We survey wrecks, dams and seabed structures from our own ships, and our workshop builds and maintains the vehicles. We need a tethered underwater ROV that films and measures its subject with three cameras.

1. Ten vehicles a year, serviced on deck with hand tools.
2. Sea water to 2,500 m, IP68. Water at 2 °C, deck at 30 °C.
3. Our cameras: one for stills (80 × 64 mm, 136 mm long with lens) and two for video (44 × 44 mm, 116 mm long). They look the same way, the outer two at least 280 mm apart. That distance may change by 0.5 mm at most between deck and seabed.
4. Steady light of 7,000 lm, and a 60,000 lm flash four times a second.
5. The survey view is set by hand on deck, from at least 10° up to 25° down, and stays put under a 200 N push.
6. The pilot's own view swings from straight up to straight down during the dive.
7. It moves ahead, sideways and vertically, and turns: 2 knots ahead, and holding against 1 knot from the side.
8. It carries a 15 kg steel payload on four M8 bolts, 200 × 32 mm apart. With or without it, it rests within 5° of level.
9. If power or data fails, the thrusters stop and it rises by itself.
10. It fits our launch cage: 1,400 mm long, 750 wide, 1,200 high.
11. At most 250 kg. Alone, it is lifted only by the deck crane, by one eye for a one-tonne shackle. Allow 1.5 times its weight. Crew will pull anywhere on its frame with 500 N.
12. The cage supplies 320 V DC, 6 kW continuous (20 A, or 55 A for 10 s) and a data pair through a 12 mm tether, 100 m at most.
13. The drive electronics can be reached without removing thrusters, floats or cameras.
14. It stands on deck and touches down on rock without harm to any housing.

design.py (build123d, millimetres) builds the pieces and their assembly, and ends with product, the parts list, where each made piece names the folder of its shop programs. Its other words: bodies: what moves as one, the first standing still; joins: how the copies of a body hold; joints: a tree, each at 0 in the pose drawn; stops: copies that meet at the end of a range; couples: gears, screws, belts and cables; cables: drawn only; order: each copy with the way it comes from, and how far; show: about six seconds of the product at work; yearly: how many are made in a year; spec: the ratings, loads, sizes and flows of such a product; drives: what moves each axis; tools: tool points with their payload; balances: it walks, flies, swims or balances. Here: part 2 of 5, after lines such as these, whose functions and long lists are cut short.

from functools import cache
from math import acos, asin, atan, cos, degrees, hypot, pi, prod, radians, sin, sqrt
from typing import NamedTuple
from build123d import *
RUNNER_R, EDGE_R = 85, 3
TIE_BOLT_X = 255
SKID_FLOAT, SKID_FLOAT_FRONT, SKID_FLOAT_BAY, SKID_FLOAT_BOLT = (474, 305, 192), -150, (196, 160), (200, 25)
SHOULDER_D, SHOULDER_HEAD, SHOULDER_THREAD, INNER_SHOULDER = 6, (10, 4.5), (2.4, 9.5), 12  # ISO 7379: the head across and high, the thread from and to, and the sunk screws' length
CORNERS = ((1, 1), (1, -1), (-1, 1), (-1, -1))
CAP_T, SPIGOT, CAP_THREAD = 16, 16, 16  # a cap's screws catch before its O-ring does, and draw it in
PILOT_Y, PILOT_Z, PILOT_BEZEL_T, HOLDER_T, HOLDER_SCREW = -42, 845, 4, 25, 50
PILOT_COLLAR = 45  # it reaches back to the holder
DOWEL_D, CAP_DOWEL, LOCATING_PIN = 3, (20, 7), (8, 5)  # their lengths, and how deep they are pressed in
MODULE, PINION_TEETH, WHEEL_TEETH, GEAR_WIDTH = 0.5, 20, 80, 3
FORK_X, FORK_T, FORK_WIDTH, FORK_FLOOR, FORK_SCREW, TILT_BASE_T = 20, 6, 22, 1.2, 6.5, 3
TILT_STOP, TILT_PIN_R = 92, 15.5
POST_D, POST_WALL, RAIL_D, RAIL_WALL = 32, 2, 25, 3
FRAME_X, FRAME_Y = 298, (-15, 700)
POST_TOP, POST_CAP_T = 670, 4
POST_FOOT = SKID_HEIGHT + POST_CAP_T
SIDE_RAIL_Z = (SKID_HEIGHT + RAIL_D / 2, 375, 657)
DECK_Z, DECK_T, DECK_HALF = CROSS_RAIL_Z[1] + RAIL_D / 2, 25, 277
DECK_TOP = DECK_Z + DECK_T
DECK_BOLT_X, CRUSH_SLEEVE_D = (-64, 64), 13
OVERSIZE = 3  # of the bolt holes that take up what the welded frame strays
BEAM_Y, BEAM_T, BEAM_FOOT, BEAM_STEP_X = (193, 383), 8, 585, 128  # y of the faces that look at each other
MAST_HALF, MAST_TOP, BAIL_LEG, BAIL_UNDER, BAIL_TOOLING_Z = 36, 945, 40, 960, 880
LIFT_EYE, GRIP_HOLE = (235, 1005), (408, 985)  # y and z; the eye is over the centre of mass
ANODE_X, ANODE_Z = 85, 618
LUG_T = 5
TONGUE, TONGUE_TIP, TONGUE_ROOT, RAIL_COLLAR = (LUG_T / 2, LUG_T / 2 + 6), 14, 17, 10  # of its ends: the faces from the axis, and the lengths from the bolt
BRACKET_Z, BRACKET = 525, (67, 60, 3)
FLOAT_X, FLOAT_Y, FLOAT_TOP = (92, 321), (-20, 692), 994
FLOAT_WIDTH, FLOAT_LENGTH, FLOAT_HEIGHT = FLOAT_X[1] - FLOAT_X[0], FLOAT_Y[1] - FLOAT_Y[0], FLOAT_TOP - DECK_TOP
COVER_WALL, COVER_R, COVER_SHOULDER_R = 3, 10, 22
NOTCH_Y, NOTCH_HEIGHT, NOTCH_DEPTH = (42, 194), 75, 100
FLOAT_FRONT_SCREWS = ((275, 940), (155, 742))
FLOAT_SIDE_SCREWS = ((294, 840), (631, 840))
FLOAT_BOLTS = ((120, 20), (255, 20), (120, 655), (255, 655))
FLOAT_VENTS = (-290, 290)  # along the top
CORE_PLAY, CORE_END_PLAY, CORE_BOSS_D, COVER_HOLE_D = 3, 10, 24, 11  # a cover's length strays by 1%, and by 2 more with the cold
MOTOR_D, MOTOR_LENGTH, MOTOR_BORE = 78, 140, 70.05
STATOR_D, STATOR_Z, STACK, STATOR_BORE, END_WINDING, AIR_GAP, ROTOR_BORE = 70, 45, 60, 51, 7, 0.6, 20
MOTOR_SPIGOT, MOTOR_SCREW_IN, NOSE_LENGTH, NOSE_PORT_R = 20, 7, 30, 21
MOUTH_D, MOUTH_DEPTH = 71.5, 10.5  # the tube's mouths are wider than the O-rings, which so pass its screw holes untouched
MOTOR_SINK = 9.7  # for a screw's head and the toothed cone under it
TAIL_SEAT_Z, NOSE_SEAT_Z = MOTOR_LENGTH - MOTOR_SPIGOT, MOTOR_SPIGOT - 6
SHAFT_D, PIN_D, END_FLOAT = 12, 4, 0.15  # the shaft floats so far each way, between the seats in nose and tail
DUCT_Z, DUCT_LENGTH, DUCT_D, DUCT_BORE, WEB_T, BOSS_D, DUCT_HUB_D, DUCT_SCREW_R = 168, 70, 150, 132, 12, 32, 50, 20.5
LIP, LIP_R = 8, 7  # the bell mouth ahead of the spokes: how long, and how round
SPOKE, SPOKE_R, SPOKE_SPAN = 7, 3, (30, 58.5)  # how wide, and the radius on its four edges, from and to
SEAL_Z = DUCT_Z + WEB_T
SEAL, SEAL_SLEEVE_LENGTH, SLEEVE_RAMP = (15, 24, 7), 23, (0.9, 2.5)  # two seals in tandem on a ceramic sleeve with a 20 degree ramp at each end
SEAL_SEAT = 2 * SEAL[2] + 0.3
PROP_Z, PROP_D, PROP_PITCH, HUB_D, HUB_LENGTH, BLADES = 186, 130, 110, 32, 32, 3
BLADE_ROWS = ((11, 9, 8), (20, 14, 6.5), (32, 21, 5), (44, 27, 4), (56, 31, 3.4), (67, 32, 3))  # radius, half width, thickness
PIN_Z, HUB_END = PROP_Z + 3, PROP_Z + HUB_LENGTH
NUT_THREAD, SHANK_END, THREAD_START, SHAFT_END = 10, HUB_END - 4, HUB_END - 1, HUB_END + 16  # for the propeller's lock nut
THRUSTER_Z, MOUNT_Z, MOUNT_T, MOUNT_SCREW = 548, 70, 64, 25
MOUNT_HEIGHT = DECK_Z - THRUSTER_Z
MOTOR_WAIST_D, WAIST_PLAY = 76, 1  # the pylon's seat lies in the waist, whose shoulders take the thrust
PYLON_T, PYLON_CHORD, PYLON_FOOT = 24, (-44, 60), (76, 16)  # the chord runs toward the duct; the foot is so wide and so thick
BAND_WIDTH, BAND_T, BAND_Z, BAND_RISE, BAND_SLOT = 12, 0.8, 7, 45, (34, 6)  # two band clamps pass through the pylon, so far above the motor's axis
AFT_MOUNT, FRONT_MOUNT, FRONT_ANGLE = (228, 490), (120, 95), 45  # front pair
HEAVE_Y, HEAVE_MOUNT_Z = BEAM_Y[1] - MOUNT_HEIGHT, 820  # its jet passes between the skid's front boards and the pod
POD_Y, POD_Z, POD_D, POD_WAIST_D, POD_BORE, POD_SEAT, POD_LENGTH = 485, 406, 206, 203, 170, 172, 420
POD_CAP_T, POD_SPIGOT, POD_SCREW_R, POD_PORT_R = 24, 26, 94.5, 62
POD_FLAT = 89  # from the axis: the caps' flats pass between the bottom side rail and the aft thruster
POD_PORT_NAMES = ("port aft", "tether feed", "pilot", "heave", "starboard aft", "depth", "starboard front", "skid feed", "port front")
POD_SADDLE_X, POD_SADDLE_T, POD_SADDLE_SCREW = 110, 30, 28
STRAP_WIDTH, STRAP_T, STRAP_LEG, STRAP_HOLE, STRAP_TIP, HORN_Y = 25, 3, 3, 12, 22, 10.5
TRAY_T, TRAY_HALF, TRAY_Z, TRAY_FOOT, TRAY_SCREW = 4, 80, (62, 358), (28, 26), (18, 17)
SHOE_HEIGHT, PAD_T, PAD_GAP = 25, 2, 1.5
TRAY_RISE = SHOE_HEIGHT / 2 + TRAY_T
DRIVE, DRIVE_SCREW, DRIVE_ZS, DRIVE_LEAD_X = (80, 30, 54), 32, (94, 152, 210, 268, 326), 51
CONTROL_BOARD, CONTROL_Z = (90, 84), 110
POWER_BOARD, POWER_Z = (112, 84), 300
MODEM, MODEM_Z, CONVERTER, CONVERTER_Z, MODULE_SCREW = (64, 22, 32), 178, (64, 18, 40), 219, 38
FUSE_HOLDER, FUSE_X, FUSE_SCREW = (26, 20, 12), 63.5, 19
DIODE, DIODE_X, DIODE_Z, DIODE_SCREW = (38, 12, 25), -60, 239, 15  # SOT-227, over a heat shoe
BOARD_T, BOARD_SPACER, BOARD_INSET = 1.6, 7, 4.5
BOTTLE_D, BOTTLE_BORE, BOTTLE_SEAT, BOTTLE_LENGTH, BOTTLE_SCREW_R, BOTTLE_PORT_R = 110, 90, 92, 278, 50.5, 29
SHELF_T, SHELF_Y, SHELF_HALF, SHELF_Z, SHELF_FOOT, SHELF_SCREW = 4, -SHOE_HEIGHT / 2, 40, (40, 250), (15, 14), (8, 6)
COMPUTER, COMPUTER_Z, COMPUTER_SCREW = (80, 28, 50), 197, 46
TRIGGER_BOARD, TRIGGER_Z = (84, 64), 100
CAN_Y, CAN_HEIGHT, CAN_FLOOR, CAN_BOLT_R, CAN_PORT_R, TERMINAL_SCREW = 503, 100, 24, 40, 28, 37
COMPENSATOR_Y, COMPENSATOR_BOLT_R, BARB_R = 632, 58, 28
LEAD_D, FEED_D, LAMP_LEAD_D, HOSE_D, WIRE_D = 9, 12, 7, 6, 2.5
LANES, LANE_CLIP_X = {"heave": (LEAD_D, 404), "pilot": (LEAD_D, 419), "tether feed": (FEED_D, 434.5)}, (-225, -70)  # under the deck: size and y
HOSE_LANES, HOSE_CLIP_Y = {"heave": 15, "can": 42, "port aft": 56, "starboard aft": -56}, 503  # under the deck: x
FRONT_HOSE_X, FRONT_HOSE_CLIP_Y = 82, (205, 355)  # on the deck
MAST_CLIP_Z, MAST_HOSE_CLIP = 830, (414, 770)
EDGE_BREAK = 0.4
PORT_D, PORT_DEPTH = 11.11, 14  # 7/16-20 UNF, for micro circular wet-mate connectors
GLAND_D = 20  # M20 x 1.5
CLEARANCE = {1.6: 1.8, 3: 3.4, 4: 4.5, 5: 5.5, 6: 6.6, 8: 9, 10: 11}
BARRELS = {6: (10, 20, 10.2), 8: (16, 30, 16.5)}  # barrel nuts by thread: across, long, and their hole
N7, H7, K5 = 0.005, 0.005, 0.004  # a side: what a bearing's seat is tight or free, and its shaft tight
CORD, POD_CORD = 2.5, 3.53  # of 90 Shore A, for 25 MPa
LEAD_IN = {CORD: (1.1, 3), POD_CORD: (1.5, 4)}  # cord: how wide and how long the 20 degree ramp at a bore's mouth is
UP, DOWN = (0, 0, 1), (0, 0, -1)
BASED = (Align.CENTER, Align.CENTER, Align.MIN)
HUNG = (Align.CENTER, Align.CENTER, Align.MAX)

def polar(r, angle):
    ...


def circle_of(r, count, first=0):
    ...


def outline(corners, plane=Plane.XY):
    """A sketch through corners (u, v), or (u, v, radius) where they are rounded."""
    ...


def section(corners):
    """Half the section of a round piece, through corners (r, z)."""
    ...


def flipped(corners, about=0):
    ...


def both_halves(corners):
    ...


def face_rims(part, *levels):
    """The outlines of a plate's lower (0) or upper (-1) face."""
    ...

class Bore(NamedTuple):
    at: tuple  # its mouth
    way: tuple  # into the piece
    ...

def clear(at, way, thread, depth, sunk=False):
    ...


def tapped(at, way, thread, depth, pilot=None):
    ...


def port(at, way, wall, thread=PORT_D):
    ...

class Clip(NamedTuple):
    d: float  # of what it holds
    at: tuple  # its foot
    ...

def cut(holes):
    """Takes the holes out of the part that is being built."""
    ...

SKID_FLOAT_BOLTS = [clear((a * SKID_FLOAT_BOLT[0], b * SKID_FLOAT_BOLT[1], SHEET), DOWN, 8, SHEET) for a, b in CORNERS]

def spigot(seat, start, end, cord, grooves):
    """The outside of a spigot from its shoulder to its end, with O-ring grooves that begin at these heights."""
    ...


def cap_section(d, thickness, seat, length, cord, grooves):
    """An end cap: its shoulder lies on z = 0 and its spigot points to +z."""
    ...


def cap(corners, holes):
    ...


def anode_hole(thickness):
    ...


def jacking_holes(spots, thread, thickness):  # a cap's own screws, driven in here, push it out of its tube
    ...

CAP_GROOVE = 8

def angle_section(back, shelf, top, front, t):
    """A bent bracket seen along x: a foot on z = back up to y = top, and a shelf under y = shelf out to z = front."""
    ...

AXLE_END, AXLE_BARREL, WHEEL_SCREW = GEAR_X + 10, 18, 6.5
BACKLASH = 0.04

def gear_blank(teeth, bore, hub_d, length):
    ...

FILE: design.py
def involute_teeth(teeth):
    """The outline of a spur gear of 20 degrees, with a tooth on +x."""
    pitch = MODULE * teeth / 2
    base, root, tip = pitch * cos(radians(20)), pitch - 1.25 * MODULE, pitch + MODULE
    roll = lambda r: sqrt(max(r / base, 1) ** 2 - 1)
    involute = lambda r: degrees(roll(r) - atan(roll(r)))
    half = lambda r: 90 / teeth - degrees(BACKLASH / 2 / pitch) + involute(pitch) - involute(r)
    radii = [root, pitch - MODULE / 2, pitch, pitch + MODULE / 2, tip]
    with BuildSketch() as gear:
        with BuildLine():
            for k in range(teeth):
                mid = 360 * k / teeth
                Spline(*[polar(r, mid - half(r)) for r in radii])
                ThreePointArc(polar(tip, mid - half(tip)), polar(tip, mid), polar(tip, mid + half(tip)))
                Spline(*[polar(r, mid + half(r)) for r in reversed(radii)])
                ThreePointArc(polar(root, mid + half(root)), polar(root, mid + 180 / teeth), polar(root, mid + 360 / teeth - half(root)))
        make_face()
    return gear.sketch


def gear(teeth, blank, holes):
    with BuildPart() as wheel:
        revolve(section(blank), Axis.Z)
        extrude(involute_teeth(teeth), 20, mode=Mode.INTERSECT)
        cut(holes)
    return wheel.part


PINION_SCREW = 5.2
TILT_WHEEL, WHEEL_HOLES = gear_blank(WHEEL_TEETH, 5, 12, 10), [tapped((6, 0, WHEEL_SCREW), (-1, 0, 0), 3, 5.5, 5.5)]
TILT_PINION, PINION_HOLES = gear_blank(PINION_TEETH, 3.02, 8, 7.5), [tapped((4, 0, PINION_SCREW), (-1, 0, 0), 2, 3.7, 3.7)]
TILT_PIN_ANGLE = 180 - degrees(asin((FORK_WIDTH + DOWEL_D) / 2 / TILT_PIN_R)) - TILT_STOP  # two pins in the wheel meet the fork's edges
TILT_PIN_HOLES = [Bore((*polar(TILT_PIN_R, s * TILT_PIN_ANGLE), GEAR_WIDTH), DOWN, DOWEL_D - 0.02, GEAR_WIDTH, "ream") for s in (-1, 1)]


@cache
def make_tilt_wheel():
    return gear(WHEEL_TEETH, TILT_WHEEL, WHEEL_HOLES + TILT_PIN_HOLES)


@cache
def make_tilt_pinion():
    return gear(PINION_TEETH, TILT_PINION, PINION_HOLES)


# ---------------------------------------------------------------- frame and deck

POST_LENGTH = POST_TOP - POST_FOOT


@cache
def make_post():
    with BuildPart() as post:
        Cylinder(POST_D / 2, POST_LENGTH, align=BASED)
        Hole(POST_D / 2 - POST_WALL)
    return post.part


POST_CAP = [(2, -3), (POST_D / 2 - POST_WALL - 0.6, -3), (POST_D / 2 - POST_WALL - 0.1, -2.5), (POST_D / 2 - POST_WALL - 0.1, 0), (POST_D / 2, 0), (POST_D / 2, POST_CAP_T, 3.5), (2, POST_CAP_T)]


@cache
def make_post_cap():  # its hole lets the post flood
    with BuildPart() as end:
        revolve(section(POST_CAP), Axis.Z)
    return end.part


SIDE_RAIL_SPAN, CROSS_RAIL_SPAN = FRAME_Y[1] - FRAME_Y[0], 2 * FRAME_X


def flooding_holes(span):
    return [Bore((s * (span / 2 - 50), 0, RAIL_D / 2), DOWN, 4, RAIL_D) for s in (-1, 1)]


SIDE_RAIL_HOLES, CROSS_RAIL_HOLES = flooding_holes(SIDE_RAIL_SPAN), flooding_holes(CROSS_RAIL_SPAN)
DECK_RAIL_HOLES = [*CROSS_RAIL_HOLES, *[Bore((x, 0, RAIL_D / 2), DOWN, CRUSH_SLEEVE_D, RAIL_D) for x in DECK_BOLT_X]]


def rail(span, holes):
    """A tube along x, coped at both ends to posts that stand span apart."""
    with BuildPart() as tube:
        with BuildSketch(Plane.YZ):
            Circle(RAIL_D / 2)
            Circle(RAIL_D / 2 - RAIL_WALL, mode=Mode.SUBTRACT)
        extrude(amount=span / 2, both=True)
        with Locations((-span / 2, 0), (span / 2, 0)):
            Cylinder(POST_D / 2, 2 * RAIL_D, mode=Mode.SUBTRACT)
        cut(holes)
    return tube.part


@cache
def make_side_rail():
    return rail(SIDE_RAIL_SPAN, SIDE_RAIL_HOLES)


@cache
def make_cross_rail():
    return rail(CROSS_RAIL_SPAN, CROSS_RAIL_HOLES)


@cache
def make_deck_rail():
    return rail(CROSS_RAIL_SPAN, DECK_RAIL_HOLES)


CRUSH_SLEEVE_R, WELD_CHAMFER = CRUSH_SLEEVE_D / 2 - 0.05, 1.2
CRUSH_SLEEVE = [(CLEARANCE[8] / 2, 0), (CRUSH_SLEEVE_R - WELD_CHAMFER, 0), (CRUSH_SLEEVE_R, WELD_CHAMFER),
                (CRUSH_SLEEVE_R, RAIL_D - WELD_CHAMFER), (CRUSH_SLEEVE_R - WELD_CHAMFER, RAIL_D), (CLEARANCE[8] / 2, RAIL_D)]


@cache
def make_crush_sleeve():  # it passes through the rail; the welds fill its chamfers and are dressed flush
    with BuildPart() as sleeve:
        revolve(section(CRUSH_SLEEVE), Axis.Z)
    return sleeve.part


HEAVE_BOLTS = [clear((a * MOUNT_SCREW, HEAVE_MOUNT_Z + b * MOUNT_SCREW, 0), UP, 8, BEAM_T) for a, b in CORNERS]
BEAM_ANODE = tapped((ANODE_X, ANODE_Z, 0), UP, 6, BEAM_T, BEAM_T)


@cache
def make_lift_beam():  # its ends rise to clear the front thrusters' ducts
    ear, top, end = SIDE_RAIL_Z[2] + 7, DECK_TOP - 4, THRUSTER_Z + DUCT_D / 2 + 4
    with BuildPart() as beam:
        with BuildSketch():
            add(outline(both_halves([(110, BEAM_FOOT, 40), (155, end - 10, 60), (195, end, 60), (FRAME_X, end, 8), (FRAME_X, ear), (FRAME_X - 14, ear), (FRAME_X - 30, top, 10),
                                     (BEAM_STEP_X + 20, top, 10), (BEAM_STEP_X, DECK_Z, 6), (MAST_HALF, DECK_Z, 8), (MAST_HALF, HEAVE_MOUNT_Z + 50, 20), (20, MAST_TOP, 8)])))
            with Locations((-FRAME_X, SIDE_RAIL_Z[2]), (FRAME_X, SIDE_RAIL_Z[2])):
                Circle(RAIL_D / 2, mode=Mode.SUBTRACT)
        extrude(amount=BEAM_T)
        cut([*HEAVE_BOLTS, BEAM_ANODE])
    return beam.part


BAIL_CLIPS = [*[Clip(LEAD_D, (LANES[name][1], MAST_CLIP_Z, 0), DOWN, (0, -1, 0)) for name in ("heave", "pilot")], Clip(HOSE_D, (*MAST_HOSE_CLIP, BEAM_T), UP, (0, -1, 0))]
BAIL_Y = (BEAM_Y[0] - BEAM_T, BEAM_Y[1] + BEAM_T)
BAIL_TOOLING = [clear((y + s * BAIL_LEG / 2, BAIL_TOOLING_Z, BEAM_T), DOWN, 5, BEAM_T) for y, s in zip(BAIL_Y, (-1, 1))]  # it is screwed down here to be chamfered
BAIL_HOLES = [c.hole(BEAM_T, BEAM_T) for c in BAIL_CLIPS] + BAIL_TOOLING


@cache
def make_lift_bail():  # it stands fore and aft, and makes one stiff portal of the two masts
    (front, aft), foot, (eye_y, eye_z) = BAIL_Y, BEAM_FOOT + 15, LIFT_EYE
    with BuildPart() as bail:
        with BuildSketch():
            add(outline([(front, foot), (front - 10, foot, 4), (front - BAIL_LEG, 740, 60), (front - BAIL_LEG, eye_z, 30), (eye_y, eye_z + 42, 60), (aft + BAIL_LEG, eye_z, 20),
                         (aft + BAIL_LEG, 740, 60), (aft + 10, foot, 4), (aft, foot), (aft, BAIL_UNDER, 8), (front, BAIL_UNDER, 8)]))
            with Locations(LIFT_EYE):
                Circle(15, mode=Mode.SUBTRACT)  # for a one-tonne shackle
            with Locations(GRIP_HOLE):
                Circle(6, mode=Mode.SUBTRACT)  # for the tether grip
        extrude(amount=BEAM_T)
        chamfer(face_rims(bail.part, 0, -1), EDGE_BREAK)
        cut(BAIL_HOLES)
    return bail.part


LUG_REACH = FRAME_X - RAIL_D / 2 - TIE_BOLT_X


@cache
def make_lug():
    with BuildPart() as lug:
        extrude(outline([(-14, -16, 12), (LUG_REACH, -26), (LUG_REACH, 26), (-14, 16, 12)]), LUG_T)
        Hole((10 + OVERSIZE) / 2)
    return lug.part


GATE_BOLT_Y = (FRAME_Y[0] + POST_D / 2 + LUG_REACH, FRAME_Y[1] - POST_D / 2 - LUG_REACH)
GATE_BOLT_Z = -RAIL_COLLAR - TONGUE_ROOT  # in a rail end, from its shoulder
GATE_LENGTH = GATE_BOLT_Y[1] - GATE_BOLT_Y[0] + 2 * GATE_BOLT_Z
GATE_HOLES = flooding_holes(GATE_LENGTH)
RAIL_SPIGOT_R, RAIL_TIP = RAIL_D / 2 - RAIL_WALL - 0.1, GATE_BOLT_Z - TONGUE_TIP
RAIL_END = [(0, RAIL_TIP), (RAIL_D / 2 - 1, RAIL_TIP), (RAIL_D / 2, RAIL_TIP + 1), (RAIL_D / 2, -WELD_CHAMFER), (RAIL_D / 2 - WELD_CHAMFER, 0), (RAIL_SPIGOT_R, 0), (RAIL_SPIGOT_R, 7.5), (RAIL_SPIGOT_R - 0.5, 8), (0, 8)]
RAIL_END_HOLES = [clear((TONGUE[1], 0, GATE_BOLT_Z), (-1, 0, 0), 10, TONGUE[1] - TONGUE[0])]


@cache
def make_gate_rail():
    with BuildPart() as tube:
        with BuildSketch(Plane.YZ):
            Circle(RAIL_D / 2)
            Circle(RAIL_D / 2 - RAIL_WALL, mode=Mode.SUBTRACT)
        extrude(amount=GATE_LENGTH / 2, both=True)
        cut(GATE_HOLES)
    return tube.part


@cache
def make_rail_end():
    with BuildPart() as end:
        revolve(section(RAIL_END), Axis.Z)
        with Locations((TONGUE[0] - RAIL_D / 2, 0, -RAIL_COLLAR), (TONGUE[1] + RAIL_D / 2, 0, -RAIL_COLLAR)):
            Box(RAIL_D, 2 * RAIL_D, -RAIL_TIP, align=HUNG, mode=Mode.SUBTRACT)
        cut(RAIL_END_HOLES)
    return end.part


@cache
def make_post_bracket():
    length, height, thickness = BRACKET
    with BuildPart() as bracket:
        extrude(outline([(0, -height / 2), (length, -height / 2, 4), (length, height / 2, 4), (0, height / 2)]), thickness)
        cut([clear((40 + a * 15, b * 17, 0), UP, 6, thickness) for a, b in CORNERS])
    return bracket.part


FRONT_BOLTS = [(s * (FRONT_MOUNT[0] + u), FRONT_MOUNT[1] + v) for s in (-1, 1) for u, v in circle_of(MOUNT_SCREW * sqrt(2), 4, 45 - FRONT_ANGLE)]
AFT_BOLTS = [(s * AFT_MOUNT[0] + a * MOUNT_SCREW, AFT_MOUNT[1] + b * MOUNT_SCREW) for s in (-1, 1) for a, b in CORNERS]
POD_BOLTS = [(a * POD_SADDLE_X, POD_Y + b * POD_SADDLE_SCREW) for a, b in CORNERS]
SADDLE_BOLTS, SADDLE_COUNTERBORE = FRONT_BOLTS + AFT_BOLTS + POD_BOLTS, 7
HOLDER_Y = PILOT_Y + PILOT_COLLAR + HOLDER_T / 2
HOLDER_BOLTS = [(s * HOLDER_SCREW, HOLDER_Y) for s in (-1, 1)]
CAN_BOLTS = [(u, CAN_Y + v) for u, v in circle_of(CAN_BOLT_R, 4, 45)]
COMPENSATOR_BOLTS = [(u, COMPENSATOR_Y + v) for u, v in circle_of(COMPENSATOR_BOLT_R, 4, 45)]
DECK_BOLTS = [(x, y) for x in DECK_BOLT_X for y in FRAME_Y]
CORE_BOLTS = [(s * x, y) for s in (-1, 1) for x, y in FLOAT_BOLTS]
DECK_CLIPS = [*[Clip(d, (x, y, 0), DOWN, (-1, 0, 0)) for d, y in LANES.values() for x in LANE_CLIP_X], *[Clip(HOSE_D, (x, HOSE_CLIP_Y, 0), DOWN, (0, 1, 0)) for x in HOSE_LANES.values()],
              *[Clip(HOSE_D, (s * FRONT_HOSE_X, y, DECK_T), UP, (0, way, 0)) for s in (-1, 1) for y, way in zip(FRONT_HOSE_CLIP_Y, (-1, 1))]]
DECK_HOLES = [*[Bore((*p, DECK_T), DOWN, 25, SADDLE_COUNTERBORE, "counterbore") for p in SADDLE_BOLTS], *[Bore((*p, DECK_T), DOWN, 8 + OVERSIZE, DECK_T) for p in DECK_BOLTS],
              *[clear((*p, DECK_T), DOWN, 8, DECK_T) for p in SADDLE_BOLTS + HOLDER_BOLTS + CORE_BOLTS], *[clear((*p, DECK_T), DOWN, 6, DECK_T) for p in CAN_BOLTS + COMPENSATOR_BOLTS],
              *[c.hole(14) for c in DECK_CLIPS]]


@cache
def make_deck():
    (front, aft), narrow = BAIL_Y, BEAM_STEP_X - 3
    with BuildPart() as deck:
        with BuildSketch():
            add(outline(both_halves([(DECK_HALF, FRAME_Y[0] - 14, 12), (DECK_HALF, front - 12, 12), (narrow, front - 12, 8), (narrow, aft + 4, 6), (DECK_HALF, aft + 4, 12), (DECK_HALF, FRAME_Y[1] + 14, 12)])))
            with Locations((0, HEAVE_Y)):
                Circle(DUCT_D / 2 + 7, mode=Mode.SUBTRACT)
            add(outline(both_halves([(MAST_HALF + 20, front - BAIL_LEG - 13, 8), (MAST_HALF + 20, aft + BAIL_LEG + 13, 8)])), mode=Mode.SUBTRACT)
            with Locations((0, COMPENSATOR_Y)):
                Circle(BARB_R + 12, mode=Mode.SUBTRACT)
            with Locations(*both_halves([(FRONT_HOSE_X, CAN_Y)])):
                SlotOverall(130, 14, rotation=90, mode=Mode.SUBTRACT)
            with Locations(*both_halves([(200, 590)])):
                RectangleRounded(110, 80, 20, mode=Mode.SUBTRACT)
        extrude(amount=DECK_T)
        cut(DECK_HOLES)
    return deck.part


# ---------------------------------------------------------------- floats; the origin is the middle of the underside

FLOAT_MID = (sum(FLOAT_X) / 2, sum(FLOAT_Y) / 2)


def float_body(side, inset, bottom, short=0):
    """A float's outside, or what lies inset inside it and ends short at the rear; side is 1 to port and -1 to starboard."""
    w, length, top = FLOAT_WIDTH / 2 - inset, (FLOAT_LENGTH - short) / 2 - inset, FLOAT_HEIGHT - inset
    with BuildPart() as body:
        extrude(outline([(-side * w, bottom), (side * w, bottom), (side * w, top, COVER_SHOULDER_R - inset), (-side * w, top, COVER_R + 1 - inset)], Plane.XZ.offset(short / 2)), length, both=True)
        fillet([e for e in body.edges() if abs(e.center().Y + short / 2) > length - 0.1 and e.center().Z > bottom + 0.1], COVER_R - inset)
    return body.part


def float_screws(side):
    """Mouth and way of each screw that holds a cover on its core; the cover's other walls are free to stray."""
    front = [((side * (x - FLOAT_MID[0]), -FLOAT_LENGTH / 2, z - DECK_TOP), (0, 1, 0)) for x, z in FLOAT_FRONT_SCREWS]
    return front + [((side * FLOAT_WIDTH / 2, y - FLOAT_MID[1], z - DECK_TOP), (-side, 0, 0)) for y, z in FLOAT_SIDE_SCREWS]


def float_notch(side):
    y0, y1 = (y - FLOAT_MID[1] for y in NOTCH_Y)
    return outline([(y0, -6), (y1, -6), (y1, NOTCH_HEIGHT, 6), (y0, NOTCH_HEIGHT, 6)], Plane.YZ.offset(side * FLOAT_WIDTH / 2))


def cover_holes(side):
    return [Bore(at, way, COVER_HOLE_D, COVER_WALL) for at, way in float_screws(side)] + [Bore((0, y, FLOAT_HEIGHT), DOWN, 8, COVER_WALL) for y in FLOAT_VENTS]


def float_cover(side):
    with BuildPart() as cover:
        add(float_body(side, 0, 0))
        add(float_body(side, COVER_WALL, -1), mode=Mode.SUBTRACT)
        extrude(float_notch(side), 2 * COVER_WALL, both=True, mode=Mode.SUBTRACT)
        cut(cover_holes(side))
    return cover.part


@cache
def make_port_cover():
    return float_cover(1)


@cache
def make_starboard_cover():
    return float_cover(-1)


def core_inserts(side):
    return [*[Bore(at, way, 6, 20) for at, way in float_screws(side)], *[Bore((side * (x - FLOAT_MID[0]), y - FLOAT_MID[1], 0), UP, 8, 30) for x, y in FLOAT_BOLTS]]


@cache
def make_float_core(side):  # a cast buoyancy block whose bonded inserts stand proud to meet the cover
    with BuildPart() as core:
        add(float_body(side, COVER_WALL + CORE_PLAY, 0, CORE_END_PLAY - CORE_PLAY))
        with Locations(*[Plane(origin=at, z_dir=way).offset(COVER_WALL) for at, way in float_screws(side)]):
            Cylinder(CORE_BOSS_D / 2, 2 * CORE_PLAY, align=BASED)
        extrude(float_notch(side), NOTCH_DEPTH, both=True, mode=Mode.SUBTRACT)
        cut(core_inserts(side))
    return core.part


SKID_FLOAT_INSERTS = [Bore((*h.at[:2], 0), UP, 8, 32) for h in SKID_FLOAT_BOLTS]


@cache
def make_skid_float():  # it bears the trim weights or the payload; the heave jet passes through its bay
    (width, length, height), (bay, depth), front = SKID_FLOAT, SKID_FLOAT_BAY, SKID_FLOAT_FRONT
    corners = [(width / 2, front), (width / 2, front + length), (bay / 2, front + length), (bay / 2, front + length - depth)]
    with BuildPart() as block:
        extrude(outline(both_halves([(*p, COVER_R) for p in corners])), height)
        cut(SKID_FLOAT_INSERTS)
    return block.part


# ---------------------------------------------------------------- thrusters; the mount lies toward +y


def waist(d, waist_d, z, saddle_t):
    """The corners of a turned waist for a saddle or seat whose middle is at z."""
    low, high = z - (saddle_t + WAIST_PLAY) / 2, z + (saddle_t + WAIST_PLAY) / 2
    return [(d / 2, low), (waist_d / 2, low), (waist_d / 2, high), (d / 2, high)]


MOTOR_WAIST = waist(MOTOR_D, MOTOR_WAIST_D, MOUNT_Z, MOUNT_T)
MOTOR_MOUTH = [(MOTOR_BORE / 2, MOUTH_DEPTH + 2), (MOUTH_D / 2, MOUTH_DEPTH), (MOUTH_D / 2, 0.5), (MOUTH_D / 2 + 0.5, 0), (MOTOR_D / 2, 0)]
MOTOR_SCREW_Z, MOTOR_GROOVE = (MOTOR_SCREW_IN, MOTOR_LENGTH - MOTOR_SCREW_IN), 14
MOTOR_STEP_R = MOUTH_D / 2 - 0.1
MOTOR_END = [(MOTOR_D / 2, 0), (MOTOR_STEP_R, 0), (MOTOR_STEP_R, MOUTH_DEPTH - 0.5), *spigot(MOTOR_BORE, MOUTH_DEPTH, MOTOR_SPIGOT, CORD, [MOTOR_GROOVE])]


def at_tail(corners):
    return [(r, MOTOR_LENGTH - z) for r, z in reversed(corners)]


def radial(r, z):
    """Mouth and way of the four screws round an end of the motor tube."""
    return [((*polar(r, t), z), (*polar(-1, t), 0)) for t in range(45, 360, 90)]


MOTOR_TUBE = [*MOTOR_MOUTH, *MOTOR_WAIST, *at_tail(MOTOR_MOUTH), (MOTOR_BORE / 2, STATOR_Z), (34, STATOR_Z), (34, MOTOR_SPIGOT + 4), (MOTOR_BORE / 2, MOTOR_SPIGOT + 4)]
MOTOR_TUBE_HOLES = [Bore(at, way, CLEARANCE[4], 5, sink=MOTOR_SINK) for z in MOTOR_SCREW_Z for at, way in radial(MOTOR_D / 2, z)]
NOSE = [(0, -NOSE_LENGTH), (MOTOR_D / 2, -NOSE_LENGTH, 5), *MOTOR_END,
        (12.4, MOTOR_SPIGOT), (12 + H7, MOTOR_SPIGOT - 0.4), (12 + H7, NOSE_SEAT_Z - END_FLOAT), (10, NOSE_SEAT_Z - END_FLOAT), (10, NOSE_SEAT_Z - 4), (0, NOSE_SEAT_Z - 4)]  # seat of a 6901
NOSE_EARTH, NOSE_ANODE = tapped((-22, 0, MOTOR_SPIGOT), DOWN, 3, 7), tapped((-NOSE_PORT_R, 0, -NOSE_LENGTH), UP, 4, 10)
NOSE_PORTS = [port((*polar(NOSE_PORT_R, t), -NOSE_LENGTH), UP, NOSE_LENGTH + MOTOR_SPIGOT) for t in (0, 90, 270)]  # lead, bleed on top, oil below
NOSE_HOLES = [NOSE_EARTH, NOSE_ANODE, *NOSE_PORTS, *[tapped(at, way, 4, 8) for at, way in radial(MOTOR_STEP_R, MOTOR_SCREW_Z[0])]]
TAIL = [(14.5, TAIL_SEAT_Z), *at_tail(MOTOR_END), (MOTOR_D / 2, MOTOR_LENGTH + 7, 18),
        (DUCT_HUB_D / 2, DUCT_Z), (BOSS_D / 2 - 0.05, DUCT_Z), (BOSS_D / 2 - 0.05, SEAL_Z - 1), (BOSS_D / 2 - 1, SEAL_Z),
        (SEAL[1] / 2 + 0.5, SEAL_Z), (SEAL[1] / 2, SEAL_Z - 1), (SEAL[1] / 2, SEAL_Z - SEAL_SEAT), (9, SEAL_Z - SEAL_SEAT),  # seat of two shaft seals 15 x 24 x 7
        (9, TAIL_SEAT_Z + 18), (12, TAIL_SEAT_Z + 18), (12, TAIL_SEAT_Z + 16 + END_FLOAT), (14 + H7, TAIL_SEAT_Z + 16 + END_FLOAT), (14 + H7, TAIL_SEAT_Z + 0.5)]  # seat of two 6001
DUCT_SCREWS = circle_of(DUCT_SCREW_R, 3, 90)
TAIL_HOLES = [*[tapped(at, way, 4, 8) for at, way in radial(MOTOR_STEP_R, MOTOR_SCREW_Z[1])], *[tapped((*p, DUCT_Z), DOWN, 4, 10) for p in DUCT_SCREWS]]
ROTOR_Z = (STATOR_Z - 2, STATOR_Z + STACK + 2)
JOURNAL_R, SHANK_R = SHAFT_D / 2 + K5, SHAFT_D / 2 - 0.015  # the tail bearings slide over the shank to their journal
RELIEF_R = NUT_THREAD / 2 - 1.1  # of the groove that the thread runs out in
SHAFT = [(0, NOSE_SEAT_Z - 1), (SHAFT_D / 2 - 0.5, NOSE_SEAT_Z - 1), (JOURNAL_R, NOSE_SEAT_Z - 0.5), (JOURNAL_R, MOTOR_SPIGOT), (7.5, MOTOR_SPIGOT), (7.5, MOTOR_SPIGOT + 1), (ROTOR_BORE / 2 - 1, MOTOR_SPIGOT + 1),
         (ROTOR_BORE / 2 - 1, ROTOR_Z[0] - 1), (ROTOR_BORE / 2 - 0.02, ROTOR_Z[0]), (ROTOR_BORE / 2 - 0.02, ROTOR_Z[1]), (12, ROTOR_Z[1]), (12, ROTOR_Z[1] + 5), (8, ROTOR_Z[1] + 5), (8, TAIL_SEAT_Z),
         (JOURNAL_R, TAIL_SEAT_Z), (JOURNAL_R, TAIL_SEAT_Z + 16), (SHANK_R, TAIL_SEAT_Z + 17), (SHANK_R, SHANK_END - 1.5), (SHAFT_D / 2 - 0.9, SHANK_END),
         (RELIEF_R, SHANK_END), (RELIEF_R, THREAD_START), (NUT_THREAD / 2, THREAD_START), (NUT_THREAD / 2, SHAFT_END - 0.8), (NUT_THREAD / 2 - 0.8, SHAFT_END), (0, SHAFT_END)]

SHAFT_HOLES = [Bore((SHAFT_D / 2, 0, PIN_Z), (-1, 0, 0), PIN_D - 0.02, SHAFT_D, "ream"), tapped((0, 0, SHAFT_END), DOWN, 5, 12)]


@cache
def make_motor_tube():
    return cap(MOTOR_TUBE, MOTOR_TUBE_HOLES)


@cache
def make_motor_nose():
    return cap(NOSE, NOSE_HOLES)


@cache
def make_motor_tail():
    return cap(TAIL, TAIL_HOLES)


@cache
def make_motor_shaft():
    return cap(SHAFT, SHAFT_HOLES)


DUCT_MOUTH, DUCT_END = DUCT_Z - LIP, DUCT_Z + DUCT_LENGTH
DUCT = [(BOSS_D / 2, DUCT_Z), (DUCT_BORE / 2, DUCT_Z), (DUCT_BORE / 2, DUCT_MOUTH, LIP_R), (DUCT_D / 2, DUCT_MOUTH, 1.5), (DUCT_D / 2, DUCT_Z + 28, 100), (DUCT_BORE / 2 + 4, DUCT_END), (DUCT_BORE / 2 + 1.5, DUCT_END),
        (DUCT_BORE / 2, DUCT_END - 20), (DUCT_BORE / 2, SEAL_Z), (BOSS_D / 2, SEAL_Z)]
DUCT_HOLES = [clear((*p, DUCT_Z), UP, 4, WEB_T) for p in DUCT_SCREWS]


@cache
def make_duct():
    with BuildPart() as duct:
        revolve(section(DUCT), Axis.Z)
        with BuildSketch(Plane.XY.offset(DUCT_Z)):  # a slot along each side of a spoke, whose rims are rounded
            with PolarLocations(sum(SPOKE_SPAN) / 2, 3, 90):
                with Locations(*[(0, s * (SPOKE / 2 + SPOKE_R)) for s in (-1, 1)]):
                    SlotCenterToCenter(SPOKE_SPAN[1] - SPOKE_SPAN[0], 2 * SPOKE_R)
        extrude(amount=WEB_T, mode=Mode.SUBTRACT)
        fillet(duct.edges(Select.LAST).filter_by(Plane.XY), SPOKE_R)
        with BuildSketch(Plane.XY.offset(DUCT_Z)) as inlets:
            Circle(DUCT_BORE / 2 - 0.5)
            Circle(DUCT_HUB_D / 2, mode=Mode.SUBTRACT)
            with PolarLocations(DUCT_D / 4, 3, 90):
                Rectangle(DUCT_D / 2, SPOKE, mode=Mode.SUBTRACT)
            fillet(inlets.vertices(), 6)
        extrude(amount=WEB_T, mode=Mode.SUBTRACT)
        cut(DUCT_HOLES)
    return duct.part


BLADE_Z, BLADE_EDGE = PROP_Z + HUB_LENGTH / 2 + 1, 1.2


def blade_slope(r):
    return PROP_PITCH / (2 * pi * sqrt(r * r + 100))


def blade_section(r, half, thickness):
    """A lens across the blade at radius r, set at its pitch; both edges are blunt."""
    rise = half * blade_slope(r)
    with BuildSketch(Plane.YZ.offset(r)) as lens:
        with BuildLine():
            for s in (-1, 1):
                ThreePointArc((-s * half, BLADE_Z - s * rise + s * BLADE_EDGE / 2), (0, BLADE_Z + s * thickness / 2), (s * half, BLADE_Z + s * rise + s * BLADE_EDGE / 2))
                Line((s * half, BLADE_Z + s * rise + s * BLADE_EDGE / 2), (s * half, BLADE_Z + s * rise - s * BLADE_EDGE / 2))
        make_face()
    return lens.sketch


@cache
def propeller_casting():
    with BuildPart() as blade:
        loft([blade_section(*row) for row in BLADE_ROWS])
        with Locations((0, 0, BLADE_Z)):
            Cylinder(PROP_D / 2, 2 * HUB_LENGTH, rotation=(0, 0, 180), mode=Mode.INTERSECT)
    with BuildPart() as casting:
        with Locations((0, 0, PROP_Z)):
            Cylinder(HUB_D / 2, HUB_LENGTH, rotation=(0, 0, 180), align=BASED)
        with PolarLocations(0, BLADES):
            add(blade.part)
        on_hub = lambda p: abs(sqrt(p.X ** 2 + p.Y ** 2) - HUB_D / 2) < 0.1 and abs(p.Z - BLADE_Z) < HUB_LENGTH / 2 - 2
        fillet([e for e in casting.edges() if all(on_hub(e @ t) for t in (0, 0.5, 1))], 2)
    return casting.part


PIN_SLOT = (24, PIN_D + 0.2, PIN_Z + PIN_D / 2 - PROP_Z)
HUB_BORE = Bore((0, 0, PROP_Z), UP, SHAFT_D, HUB_LENGTH, "ream")


@cache
def make_propeller():
    with BuildPart() as propeller:
        add(propeller_casting())
        with BuildSketch(Plane.XY.offset(PROP_Z)):
            SlotOverall(*PIN_SLOT[:2])
        extrude(amount=PIN_SLOT[2], mode=Mode.SUBTRACT)
        cut([HUB_BORE])
    return propeller.part


SPINNER_SKIRT, SPINNER_SEAT, SPINNER_TIP, SPINNER_BORE = HUB_END + 0.5 - SHAFT_END, 6, 12, 21  # from the shaft's end, on which it seats
SPINNER = [(2.75, 0), (SPINNER_BORE / 2, 0), (SPINNER_BORE / 2, SPINNER_SKIRT), (HUB_D / 2, SPINNER_SKIRT), (HUB_D / 2, -2, 20), (7.5, SPINNER_TIP), (5, SPINNER_TIP), (5, SPINNER_SEAT), (2.75, SPINNER_SEAT)]


@cache
def make_spinner():  # of zinc: the anode of propeller and shaft; it covers their nut and holds nothing
    with BuildPart() as spinner:
        revolve(section(SPINNER), Axis.Z)
    return spinner.part


PYLON_TOP, SLOT_Z = MOUNT_HEIGHT - MOTOR_D / 2 - 1, MOUNT_HEIGHT - BAND_RISE - BAND_SLOT[1] / 2  # above the pylon's foot: its ends, which clear the motor, and its slot
HORN_TOP = PYLON_TOP + 5
PYLON_HOLES = [clear((a * MOUNT_SCREW, b * MOUNT_SCREW, PYLON_FOOT[1]), DOWN, 8, PYLON_FOOT[1]) for a, b in CORNERS]


def pylon_section():
    (nose, tail), half = PYLON_CHORD, PYLON_T / 2
    side = [(nose, 5, 7), (-28, half, 30), (31, half, 60), (tail, 2.5, 3)]
    return outline([*side, *[(u, -v, r) for u, v, r in reversed(side)]])


@cache
def make_thruster_pylon():  # it stands on its foot, which lies outside the duct's stream and stays shut to 80 N m once the screws have relaxed by half; full thrust asks 29
    (nose, tail), (width, thickness) = PYLON_CHORD, PYLON_FOOT
    with BuildPart() as pylon:
        extrude(pylon_section(), PYLON_TOP)
        with BuildSketch():
            add(pylon_section())
            Rectangle(MOUNT_T, width, mode=Mode.INTERSECT)
        extrude(amount=HORN_TOP)
        with Locations(Plane.YZ.location * Pos(0, MOUNT_HEIGHT)):
            Cylinder(MOTOR_WAIST_D / 2, MOUNT_T, mode=Mode.SUBTRACT)
        with BuildSketch(Plane.XZ):
            with Locations((0, SLOT_Z)):
                SlotOverall(*BAND_SLOT)
        extrude(amount=PYLON_T, both=True, mode=Mode.SUBTRACT)
        fillet(pylon.edges(Select.LAST).filter_by(Plane.XZ), EDGE_R)
        with BuildSketch():
            with Locations(((nose + tail) / 2, 0)):
                RectangleRounded(tail - nose, width, 12)
        extrude(amount=thickness)
        cut(PYLON_HOLES)
    return pylon.part


# ---------------------------------------------------------------- drive pod, skid bottle and tether termination

POD_DROP, STRAP_X = DECK_Z - POD_Z, POD_WAIST_D / 2 + STRAP_HOLE
POD_SADDLE_JOINTS = [(thread, clear((s * x, y, POD_SADDLE_T / 2), (0, way, 0), thread, depth), Bore((s * x, y + way * nut, POD_SADDLE_T), DOWN, BARRELS[thread][2], (POD_SADDLE_T + BARRELS[thread][1]) / 2))
                     for thread, x, y, way, nut, depth in ((6, STRAP_X, HORN_Y, 1, 16.5, 29), (8, POD_SADDLE_SCREW, POD_DROP, -1, 28, 45)) for s in (-1, 1)]  # each screw's thread, its hole, and its barrel nut's
POD_SADDLE_HOLES = [hole for _, *pair in POD_SADDLE_JOINTS for hole in pair]


@cache
def make_pod_saddle():
    horn, foot = POD_WAIST_D / 2 + STRAP_TIP + 4, POD_SADDLE_SCREW + 16
    with BuildPart() as saddle:
        extrude(outline(both_halves([(horn, HORN_Y), (horn, 65, 40), (foot, 170, 60), (foot, POD_DROP)])), POD_SADDLE_T)
        Cylinder(POD_WAIST_D / 2, POD_SADDLE_T, align=BASED, mode=Mode.SUBTRACT)
        cut(POD_SADDLE_HOLES)
    return saddle.part


STRAP_Y = STRAP_LEG + 2 * STRAP_T  # its flanges stand 1.5 off the saddle, so that the screws draw it tight
STRAP_HOLES = [clear((s * STRAP_X, STRAP_Y - STRAP_T, 0), (0, 1, 0), 6, STRAP_T) for s in (-1, 1)]


@cache
def make_pod_strap():
    r, t = POD_WAIST_D / 2, STRAP_T
    foot = [(r, 0), (r + t, 0), (r + t, STRAP_Y - t, t), (r + STRAP_TIP, STRAP_Y - t), (r + STRAP_TIP, STRAP_Y), (r, STRAP_Y, 2 * t)]
    with BuildPart() as band:
        with BuildSketch():
            Circle(r + t)
            Circle(r, mode=Mode.SUBTRACT)
            Rectangle(2 * POD_D, POD_D, align=(Align.CENTER, Align.MIN), mode=Mode.SUBTRACT)
            add([outline(foot), outline(flipped(foot))])
        extrude(amount=STRAP_WIDTH / 2, both=True)
        cut(STRAP_HOLES)
    return band.part


def tube_section(d, bore, seat, length, depth, cord, outside=()):  # the bore is honed to size for the heat shoes' pads
    flare, ramp = LEAD_IN[cord]
    end = [(bore / 2, depth + 3), (seat / 2, depth), (seat / 2, ramp), (seat / 2 + flare, 0), (d / 2 - 0.5, 0), (d / 2, 0.5), *outside]
    return [*end, *[(r, length - z) for r, z in reversed(end)]]


POD_WAIST = waist(POD_D, POD_WAIST_D, POD_LENGTH / 2 - POD_SADDLE_X, POD_SADDLE_T)
POD_TUBE = tube_section(POD_D, POD_BORE, POD_SEAT, POD_LENGTH, POD_SPIGOT + 2, POD_CORD, POD_WAIST)
POD_SCREWS = circle_of(POD_SCREW_R, 6)
POD_TUBE_HOLES = [tapped((*p, z), way, 6, 23) for z, way in ((0, UP), (POD_LENGTH, DOWN)) for p in POD_SCREWS]
POD_GROOVES = (6, 15)
POD_CAP = cap_section(POD_D, POD_CAP_T, POD_SEAT, POD_SPIGOT, POD_CORD, POD_GROOVES)
POD_CAP_BOLTS = [clear((*p, -POD_CAP_T), UP, 6, POD_CAP_T) for p in POD_SCREWS]
POD_CAP_HOLES = [*POD_CAP_BOLTS, *jacking_holes(circle_of(POD_SCREW_R, 2, 30), 6, POD_CAP_T), anode_hole(POD_CAP_T)]
POD_PORTS = dict(zip(POD_PORT_NAMES, circle_of(POD_PORT_R, 10, 18)))
POD_PORT_HOLES = {name: port((*p, -POD_CAP_T), UP, POD_CAP_T + POD_SPIGOT, GLAND_D if name == "tether feed" else PORT_D) for name, p in POD_PORTS.items()}
POD_LID_EARTH, POD_VENT = tapped((0, -15, POD_SPIGOT), DOWN, 3, 7), port((0, POD_PORT_R, -POD_CAP_T), UP, POD_CAP_T + POD_SPIGOT)
POD_LID_HOLES = [*POD_CAP_HOLES, *POD_PORT_HOLES.values(), POD_LID_EARTH, *[tapped((s * TRAY_SCREW[0], TRAY_RISE + TRAY_SCREW[1], POD_SPIGOT), DOWN, 4, 9) for s in (-1, 1)]]
POD_END_HOLES = [*POD_CAP_HOLES, POD_VENT]


@cache
def make_pod_tube():
    return cap(POD_TUBE, POD_TUBE_HOLES)


def flatted_cap(holes):
    with BuildPart() as end:
        revolve(section(POD_CAP), Axis.Z)
        Box(2 * POD_D, 2 * POD_FLAT, POD_D, mode=Mode.INTERSECT)
        cut(holes)
    return end.part


@cache
def make_pod_lid():  # it carries the tray and every connector, and draws out with them
    return flatted_cap(POD_LID_HOLES)


@cache
def make_pod_end():
    return flatted_cap(POD_END_HOLES)


def board_screws(size):
    return [(a * (size[0] / 2 - BOARD_INSET), b * (size[1] / 2 - BOARD_INSET)) for a, b in CORNERS]


def board_posts(size, z):
    """Where a board's screws enter its tray, as (x, z)."""
    return [(v, z + u) for u, v in board_screws(size)]


class Shoe(NamedTuple):
    """A bar along the edge of a tray, crowned to a tube's bore; it is drawn about its own middle."""
    bore: float
    x: float  # its inner face
    screw_x: float
    span: tuple  # along the tube
    screw_zs: tuple

    @property
    def length(self):
        return self.span[1] - self.span[0]

    @property
    def holes(self):
        return [tapped((self.screw_x, SHOE_HEIGHT / 2, z), (0, -1, 0), 4, 8) for z in self.screw_zs]

    def bolts(self, y, way, thickness):
        return [clear((s * self.screw_x, y, sum(self.span) / 2 + z), (0, way, 0), 4, thickness) for s in (-1, 1) for z in self.screw_zs]


DRIVE_SCREWS = [(s * DRIVE_SCREW, z + s * 12) for z in DRIVE_ZS for s in (-1, 1)]
MODULE_SCREWS = [*[(s * MODULE_SCREW, z) for z in (MODEM_Z, CONVERTER_Z) for s in (-1, 1)], *[(FUSE_X, CONVERTER_Z + s * FUSE_SCREW) for s in (-1, 1)]]
TRAY_LEAD_HOLES = [Bore((s * DRIVE_LEAD_X, 0, z), (0, -1, 0), 8, TRAY_T) for z in DRIVE_ZS for s in (-1, 1)]
TRAY_EARTH = tapped((58, 0, 72), (0, -1, 0), 3, TRAY_T, TRAY_T)
DIODE_HOLES = [tapped((DIODE_X, 0, DIODE_Z + s * DIODE_SCREW), (0, -1, 0), 4, TRAY_T, TRAY_T) for s in (-1, 1)]
POD_SHOE = Shoe(POD_BORE, 68, 74.5, TRAY_Z, range(-132, 133, 66))
SHOE_BOLTS = POD_SHOE.bolts(0, -1, TRAY_T)
TRAY_FOOT_HOLES = [clear((s * TRAY_SCREW[0], TRAY_SCREW[1], POD_SPIGOT + TRAY_T), DOWN, 4, TRAY_T) for s in (-1, 1)]
TRAY_HOLES = [*[clear((x, 0, z), (0, -1, 0), 3, TRAY_T, sunk=True) for x, z in DRIVE_SCREWS],
              *[tapped((x, 0, z), (0, -1, 0), 3, TRAY_T, TRAY_T) for x, z in board_posts(CONTROL_BOARD, CONTROL_Z) + board_posts(POWER_BOARD, POWER_Z) + MODULE_SCREWS], TRAY_EARTH, *DIODE_HOLES, *SHOE_BOLTS, *TRAY_FOOT_HOLES]


@cache
def make_pod_tray():  # its top lies on y = 0
    with BuildPart() as tray:
        extrude(outline(both_halves([(TRAY_HALF, TRAY_Z[0], 4), (TRAY_HALF, TRAY_Z[1], 4)]), Plane.XZ), TRAY_T)
        extrude(angle_section(POD_SPIGOT, 0, TRAY_FOOT[1], TRAY_Z[0], TRAY_T), TRAY_FOOT[0], both=True)
        cut(TRAY_HOLES + TRAY_LEAD_HOLES)
    return tray.part


def shoe_side(shoe, pad=0):
    """The body of a heat shoe, or of a pad so thick on its crown."""
    crown = shoe.bore / 2 - PAD_GAP
    with BuildPart() as strip:
        with BuildSketch():
            Circle(crown + pad)
            if pad:
                Circle(crown, mode=Mode.SUBTRACT)
            with Locations((shoe.x, 0)):
                Rectangle(shoe.bore, SHOE_HEIGHT, align=(Align.MIN, Align.CENTER), mode=Mode.INTERSECT)
        extrude(amount=shoe.length / 2, both=True)
        if not pad:
            cut(shoe.holes)
    return strip.part


@cache
def make_heat_shoe():  # two of them pass the tray's 220 W through their pads to the pod's wall, at a rise of 39 K
    return shoe_side(POD_SHOE)


def bare_board(size):
    with BuildPart() as board:
        Box(*size, BOARD_T, align=BASED)
        with Locations(*board_screws(size)):
            Hole(1.6)
    return board.part


@cache
def make_power_board():
    return bare_board(POWER_BOARD)


@cache
def make_control_board():
    return bare_board(CONTROL_BOARD)


@cache
def make_trigger_board():
    return bare_board(TRIGGER_BOARD)


BOTTLE_TUBE = tube_section(BOTTLE_D, BOTTLE_BORE, BOTTLE_SEAT, BOTTLE_LENGTH, SPIGOT + 2, CORD)
BOTTLE_SCREWS, BOTTLE_PORTS = circle_of(BOTTLE_SCREW_R, 4, 45), circle_of(BOTTLE_PORT_R, 6)
BOTTLE_TUBE_HOLES = [tapped((*p, z), way, 4, CAP_THREAD) for z, way in ((0, UP), (BOTTLE_LENGTH, DOWN)) for p in BOTTLE_SCREWS]
BOTTLE_CAP = cap_section(BOTTLE_D, CAP_T, BOTTLE_SEAT, SPIGOT, CORD, [CAP_GROOVE])
BOTTLE_CAP_BOLTS = [clear((*p, -CAP_T), UP, 4, CAP_T) for p in BOTTLE_SCREWS]
BOTTLE_CAP_HOLES = BOTTLE_CAP_BOLTS + jacking_holes(circle_of(BOTTLE_SCREW_R, 2), 4, CAP_T)
BOTTLE_LID_HOLES = [*BOTTLE_CAP_HOLES, *[port((*p, -CAP_T), UP, CAP_T + SPIGOT) for p in BOTTLE_PORTS],
                    *[tapped((s * SHELF_SCREW[0], SHELF_SCREW[1], SPIGOT), DOWN, 4, 10) for s in (-1, 1)]]
BOTTLE_END_HOLES = [*BOTTLE_CAP_HOLES, anode_hole(CAP_T), port((0, 34, -CAP_T), UP, CAP_T + SPIGOT)]


@cache
def make_bottle_tube():
    return cap(BOTTLE_TUBE, BOTTLE_TUBE_HOLES)


@cache
def make_bottle_lid():
    return cap(BOTTLE_CAP, BOTTLE_LID_HOLES)


@cache
def make_bottle_end():
    return cap(BOTTLE_CAP, BOTTLE_END_HOLES)


COMPUTER_SCREWS = [(0, COMPUTER_Z + s * COMPUTER_SCREW) for s in (-1, 1)]
BOTTLE_SHOE = Shoe(BOTTLE_BORE, 29, 35, (150, SHELF_Z[1]), (-36, 0, 36))
BOTTLE_SHOE_BOLTS = BOTTLE_SHOE.bolts(SHELF_Y - SHELF_T, 1, SHELF_T)
SHELF_HOLES = [tapped((x, SHELF_Y, z), (0, -1, 0), 3, SHELF_T, SHELF_T) for x, z in [(-34, 50), *board_posts(TRIGGER_BOARD, TRIGGER_Z), *COMPUTER_SCREWS]]
SHELF_EARTH = SHELF_HOLES[0]
SHELF_FOOT_HOLES = [clear((s * SHELF_SCREW[0], SHELF_SCREW[1], SPIGOT + SHELF_T), DOWN, 4, SHELF_T) for s in (-1, 1)]


@cache
def make_bottle_shoe():  # two of them pass the computer's 25 W through their pads to the bottle's wall, at a rise of 10 K
    return shoe_side(BOTTLE_SHOE)


@cache
def make_bottle_shelf():
    with BuildPart() as shelf:
        extrude(angle_section(SPIGOT, SHELF_Y, SHELF_FOOT[1], SHELF_Z[0], SHELF_T), SHELF_FOOT[0], both=True)
        extrude(outline(both_halves([(SHELF_HALF, SHELF_Z[0], 4), (SHELF_HALF, SHELF_Z[1], 4)]), Plane.XZ.offset(-SHELF_Y)), SHELF_T)
        cut(SHELF_HOLES + SHELF_FOOT_HOLES + BOTTLE_SHOE_BOLTS)
    return shelf.part


CAN = [(0, 0), (BOTTLE_D / 2 - 1, 0), (BOTTLE_D / 2, 1), (BOTTLE_D / 2, CAN_HEIGHT), (BOTTLE_SEAT / 2 + LEAD_IN[CORD][0], CAN_HEIGHT),
       (BOTTLE_SEAT / 2, CAN_HEIGHT - LEAD_IN[CORD][1]), (BOTTLE_SEAT / 2, CAN_FLOOR), (0, CAN_FLOOR)]
CAN_EARTH = tapped((0, -30, CAN_FLOOR), DOWN, 3, 7)
CAN_HOLES = [CAN_EARTH, *[tapped((*p, CAN_HEIGHT), DOWN, 4, CAP_THREAD) for p in BOTTLE_SCREWS], *[tapped((*p, 0), UP, 6, 12) for p in circle_of(CAN_BOLT_R, 4, 45)],
             *[tapped((s * TERMINAL_SCREW, 0, CAN_FLOOR), DOWN, 4, 9) for s in (-1, 1)]]
CAN_PORTS = dict(zip(("feed", "level", "tether", "oil", "bleed"), circle_of(CAN_PORT_R, 5, 54)))
CAN_PORT_HOLES = {name: port((*p, -CAP_T), UP, CAP_T + SPIGOT, GLAND_D if name in ("feed", "tether") else PORT_D) for name, p in CAN_PORTS.items()}
CAN_LID_EARTH = tapped((0, 0, SPIGOT), DOWN, 3, 7)
CAN_LID_HOLES = [*BOTTLE_CAP_HOLES, *CAN_PORT_HOLES.values(), CAN_LID_EARTH]


@cache
def make_termination_can():
    return cap(CAN, CAN_HOLES)


@cache
def make_termination_lid():
    return cap(BOTTLE_CAP, CAN_LID_HOLES)


# ---------------------------------------------------------------- bought parts

HEADS = {"ISO4762": {1.6: (3, 1.6, 1.5), 3: (5.5, 3, 2.5), 4: (7, 4, 3), 5: (8.5, 5, 4), 6: (10, 6, 5), 8: (13, 8, 6), 10: (16, 10, 8)},
         "ISO7380": {3: (5.7, 1.65, 2), 4: (7.6, 2.2, 2.5), 5: (9.5, 2.75, 3), 6: (10.5, 3.3, 4), 8: (14, 4.4, 5), 10: (17.5, 5.5, 6)},
         "ISO10642": {3: (6.72, 1.86, 2), 4: (8.96, 2.48, 2.5), 6: (13.44, 3.72, 4), 8: (17.92, 4.96, 5)},
         "ISO4026": {2: (2, 0, 0.9), 3: (3, 0, 1.5)}}  # across, high, key
# All are A4 stainless. In metal they go in with thread locker, but for those in lock nuts, and those on anodes and toothed washers, which must conduct: their threads are masked.
# The pivot screws, which are eased to set the head, and the pilot collar screws have a polyamide locking patch (DIN 267-28).
# In barrel nuts and through a pylon M6 gets 2 N m and M8 4 N m; in plastic, M4 gets 0.3 N m, M6 0.6 N m and M8 1.5 N m.
SCREWS = {
    "Skid screw": ("ISO7380", 6, 60), "Cheek screw": ("ISO7380", 6, 50), "Rib screw": ("ISO7380", 6, 40), "Block screw": ("ISO7380", 6, 40),
    "Weight screw": ("ISO4762", 6, 60), "Tie bolt": ("ISO4762", 10, 65), "Pivot screw": ("ISO7380", 10, 55), "Arm screw": ("ISO10642", 6, 25),
    "Inertial screw": ("ISO7380", 5, 30), "Flange screw": ("ISO4762", 4, 20),
    "Hood screw": ("ISO7380", 4, 16), "Cap screw": ("ISO4762", 4, 30), "Sled screw": ("ISO7380", 4, 10), "Sunk screw": ("ISO10642", 3, 8),
    "Module screw": ("ISO7380", 3, 6), "Board screw": ("ISO7380", 3, 12), "Motor screw": ("ISO10642", 4, 10), "Spinner screw": ("ISO4762", 5, 16),
    "Strap screw": ("ISO4762", 6, 30), "Saddle screw": ("ISO7380", 8, 60), "Pylon screw": ("ISO7380", 8, 50), "Mast screw": ("ISO7380", 8, 40), "Deck bolt": ("ISO4762", 8, 65),
    "Float bolt": ("ISO4762", 8, 50), "Cover screw": ("ISO7380", 6, 16), "Pod screw": ("ISO4762", 6, 45), "Holder screw": ("ISO4762", 6, 65),
    "Engine screw": ("ISO7380", 3, 8), "Earth screw": ("ISO7380", 3, 6), "Deck screw": ("ISO4762", 6, 35), "Bezel screw": ("ISO10642", 3, 8), "Lamp screw": ("ISO4762", 4, 20),
    "Collar screw": ("ISO10642", 3, 20), "Pilot screw": ("ISO7380", 4, 10), "Pilot collar screw": ("ISO4762", 4, 35), "Hanger screw": ("ISO10642", 6, 40),
    "Anode screw": ("ISO4762", 6, 20), "Gate bolt": ("ISO7380", 10, 30), "Clip screw": ("ISO10642", 4, 16),
    "Gearbox screw": ("ISO4762", 1.6, 3), "Wheel set screw": ("ISO4026", 3, 4), "Pinion set screw": ("ISO4026", 2, 3)}

WASHERS = {"Washer M4": (4.3, 9, 0.8), "Washer M5": (5.3, 10, 1), "Washer M6": (6.4, 12, 1.6), "Washer M8": (8.4, 16, 1.6), "Washer M10": (10.5, 20, 2),  # ISO 7089
           "Large washer": (8.4, 24, 2), "Cover washer": (6.4, 18, 1.6),  # ISO 7093
           "Toothed washer": (6.4, 11, 0.7), "Cap washer": (4.3, 8, 0.5)}  # DIN 6798 A
ON_WASHERS = {**dict.fromkeys(("Skid screw", "Cheek screw", "Rib screw", "Block screw", "Weight screw", "Holder screw", "Deck screw"), "Washer M6"),
              "Pilot collar screw": "Washer M4", "Inertial screw": "Washer M5", "Float bolt": "Washer M8", **dict.fromkeys(("Deck bolt", "Saddle screw", "Pylon screw"), "Large washer"), "Cover screw": "Cover washer",
              "Pod screw": "Toothed washer", "Cap screw": "Cap washer"}  # their teeth cut through the anodising, and so bond each tube to its caps, their earth and their anode


@cache
def make_screw(name):
    standard, d, length = SCREWS[name]
    across, high, key = HEADS[standard][d]
    head = {"ISO4762": [(d / 2, 0), (across / 2, 0), (across / 2, 0.9 * high), (0.45 * across, high), (0, high)],
            "ISO7380": [(d / 2, 0), (across / 2, 0), (across / 2, 0.15 * high), (0.42 * across, 0.6 * high, high), (0.24 * across, high), (0, high)],
            "ISO10642": [(d / 2, -high), (across / 2, 0), (0, 0)], "ISO4026": [(d / 2, 0), (0, 0)]}[standard]
    with BuildPart() as screw:
        revolve(section([(0, -length), (0.4 * d, -length), (d / 2, 0.1 * d - length), *head]), Axis.Z)
        with BuildSketch(Plane.XY.offset(head[-1][1])):
            RegularPolygon(key / 2, 6, major_radius=False)
        extrude(amount=-0.4 * d, mode=Mode.SUBTRACT)
    return screw.part


@cache
def make_shoulder_screw(length):  # its shoulder seats on z = 0
    (across, high), (neck, tip), r = SHOULDER_HEAD, SHOULDER_THREAD, SHOULDER_D / 2
    with BuildPart() as screw:
        revolve(section([(0, -tip), (2, -tip), (2.5, 0.5 - tip), (2.5, -neck), (1.9, -neck), (1.9, 0), (r, 0), (r, length),
                         (across / 2, length), (across / 2, length + high - 0.4), (across / 2 - 0.4, length + high), (0, length + high)]), Axis.Z)
        with BuildSketch(Plane.XY.offset(length + high)):
            RegularPolygon(1.5, 6, major_radius=False)
        extrude(amount=-2.4, mode=Mode.SUBTRACT)
    return screw.part


@cache
def make_lock_nut(d):
    flats, high, top = {6: (10, 5.2, 7), 8: (13, 6.8, 9.2), 10: (16, 8.4, 11.4)}[d]
    with BuildPart() as nut:
        with BuildSketch():
            RegularPolygon(flats / 2, 6, major_radius=False)
        extrude(amount=high)
        Cylinder(0.46 * flats, top, align=BASED)
        Hole(d / 2)
    return nut.part


@cache
def make_ring(bore, outside, width):
    """A washer, a spacer, a dowel pin or one ring of a bearing."""
    with BuildPart() as ring:
        Cylinder(outside / 2, width, align=BASED)
        if bore:
            Hole(bore / 2)
    return ring.part


@cache
def make_motor_washer():  # DIN 6798 V, pressed flat under a countersunk head: it bonds the motor's tube through the screw to nose or tail
    head, sink = HEADS["ISO10642"][4][0] / 2, MOTOR_SINK / 2
    bore, outside = (d / 2 for d in WASHERS["Cap washer"][:2])
    with BuildPart() as washer:
        revolve(section([(bore, bore - head), (outside, outside - head), (outside, outside - sink), (bore, bore - sink)]), Axis.Z)
    return washer.part


DISC_SPRING = (28, 10.2, 1.5, 1.7)  # outside, bore, thickness, and height as it is screwed down from 2.2


@cache
def make_disc_spring():
    outside, bore, t, high = DISC_SPRING
    with BuildPart() as spring:
        revolve(section([(outside / 2, 0), (outside / 2, t), (bore / 2, high), (bore / 2, high - t)]), Axis.Z)
    return spring.part


@cache
def make_gap_pad(shoe):
    return shoe_side(shoe, PAD_T)


@cache
def make_o_ring(bore, cord):  # as it lies, stretched, on its groove's floor
    with BuildPart() as ring:
        Torus((bore + cord) / 2, cord / 2)
    return ring.part
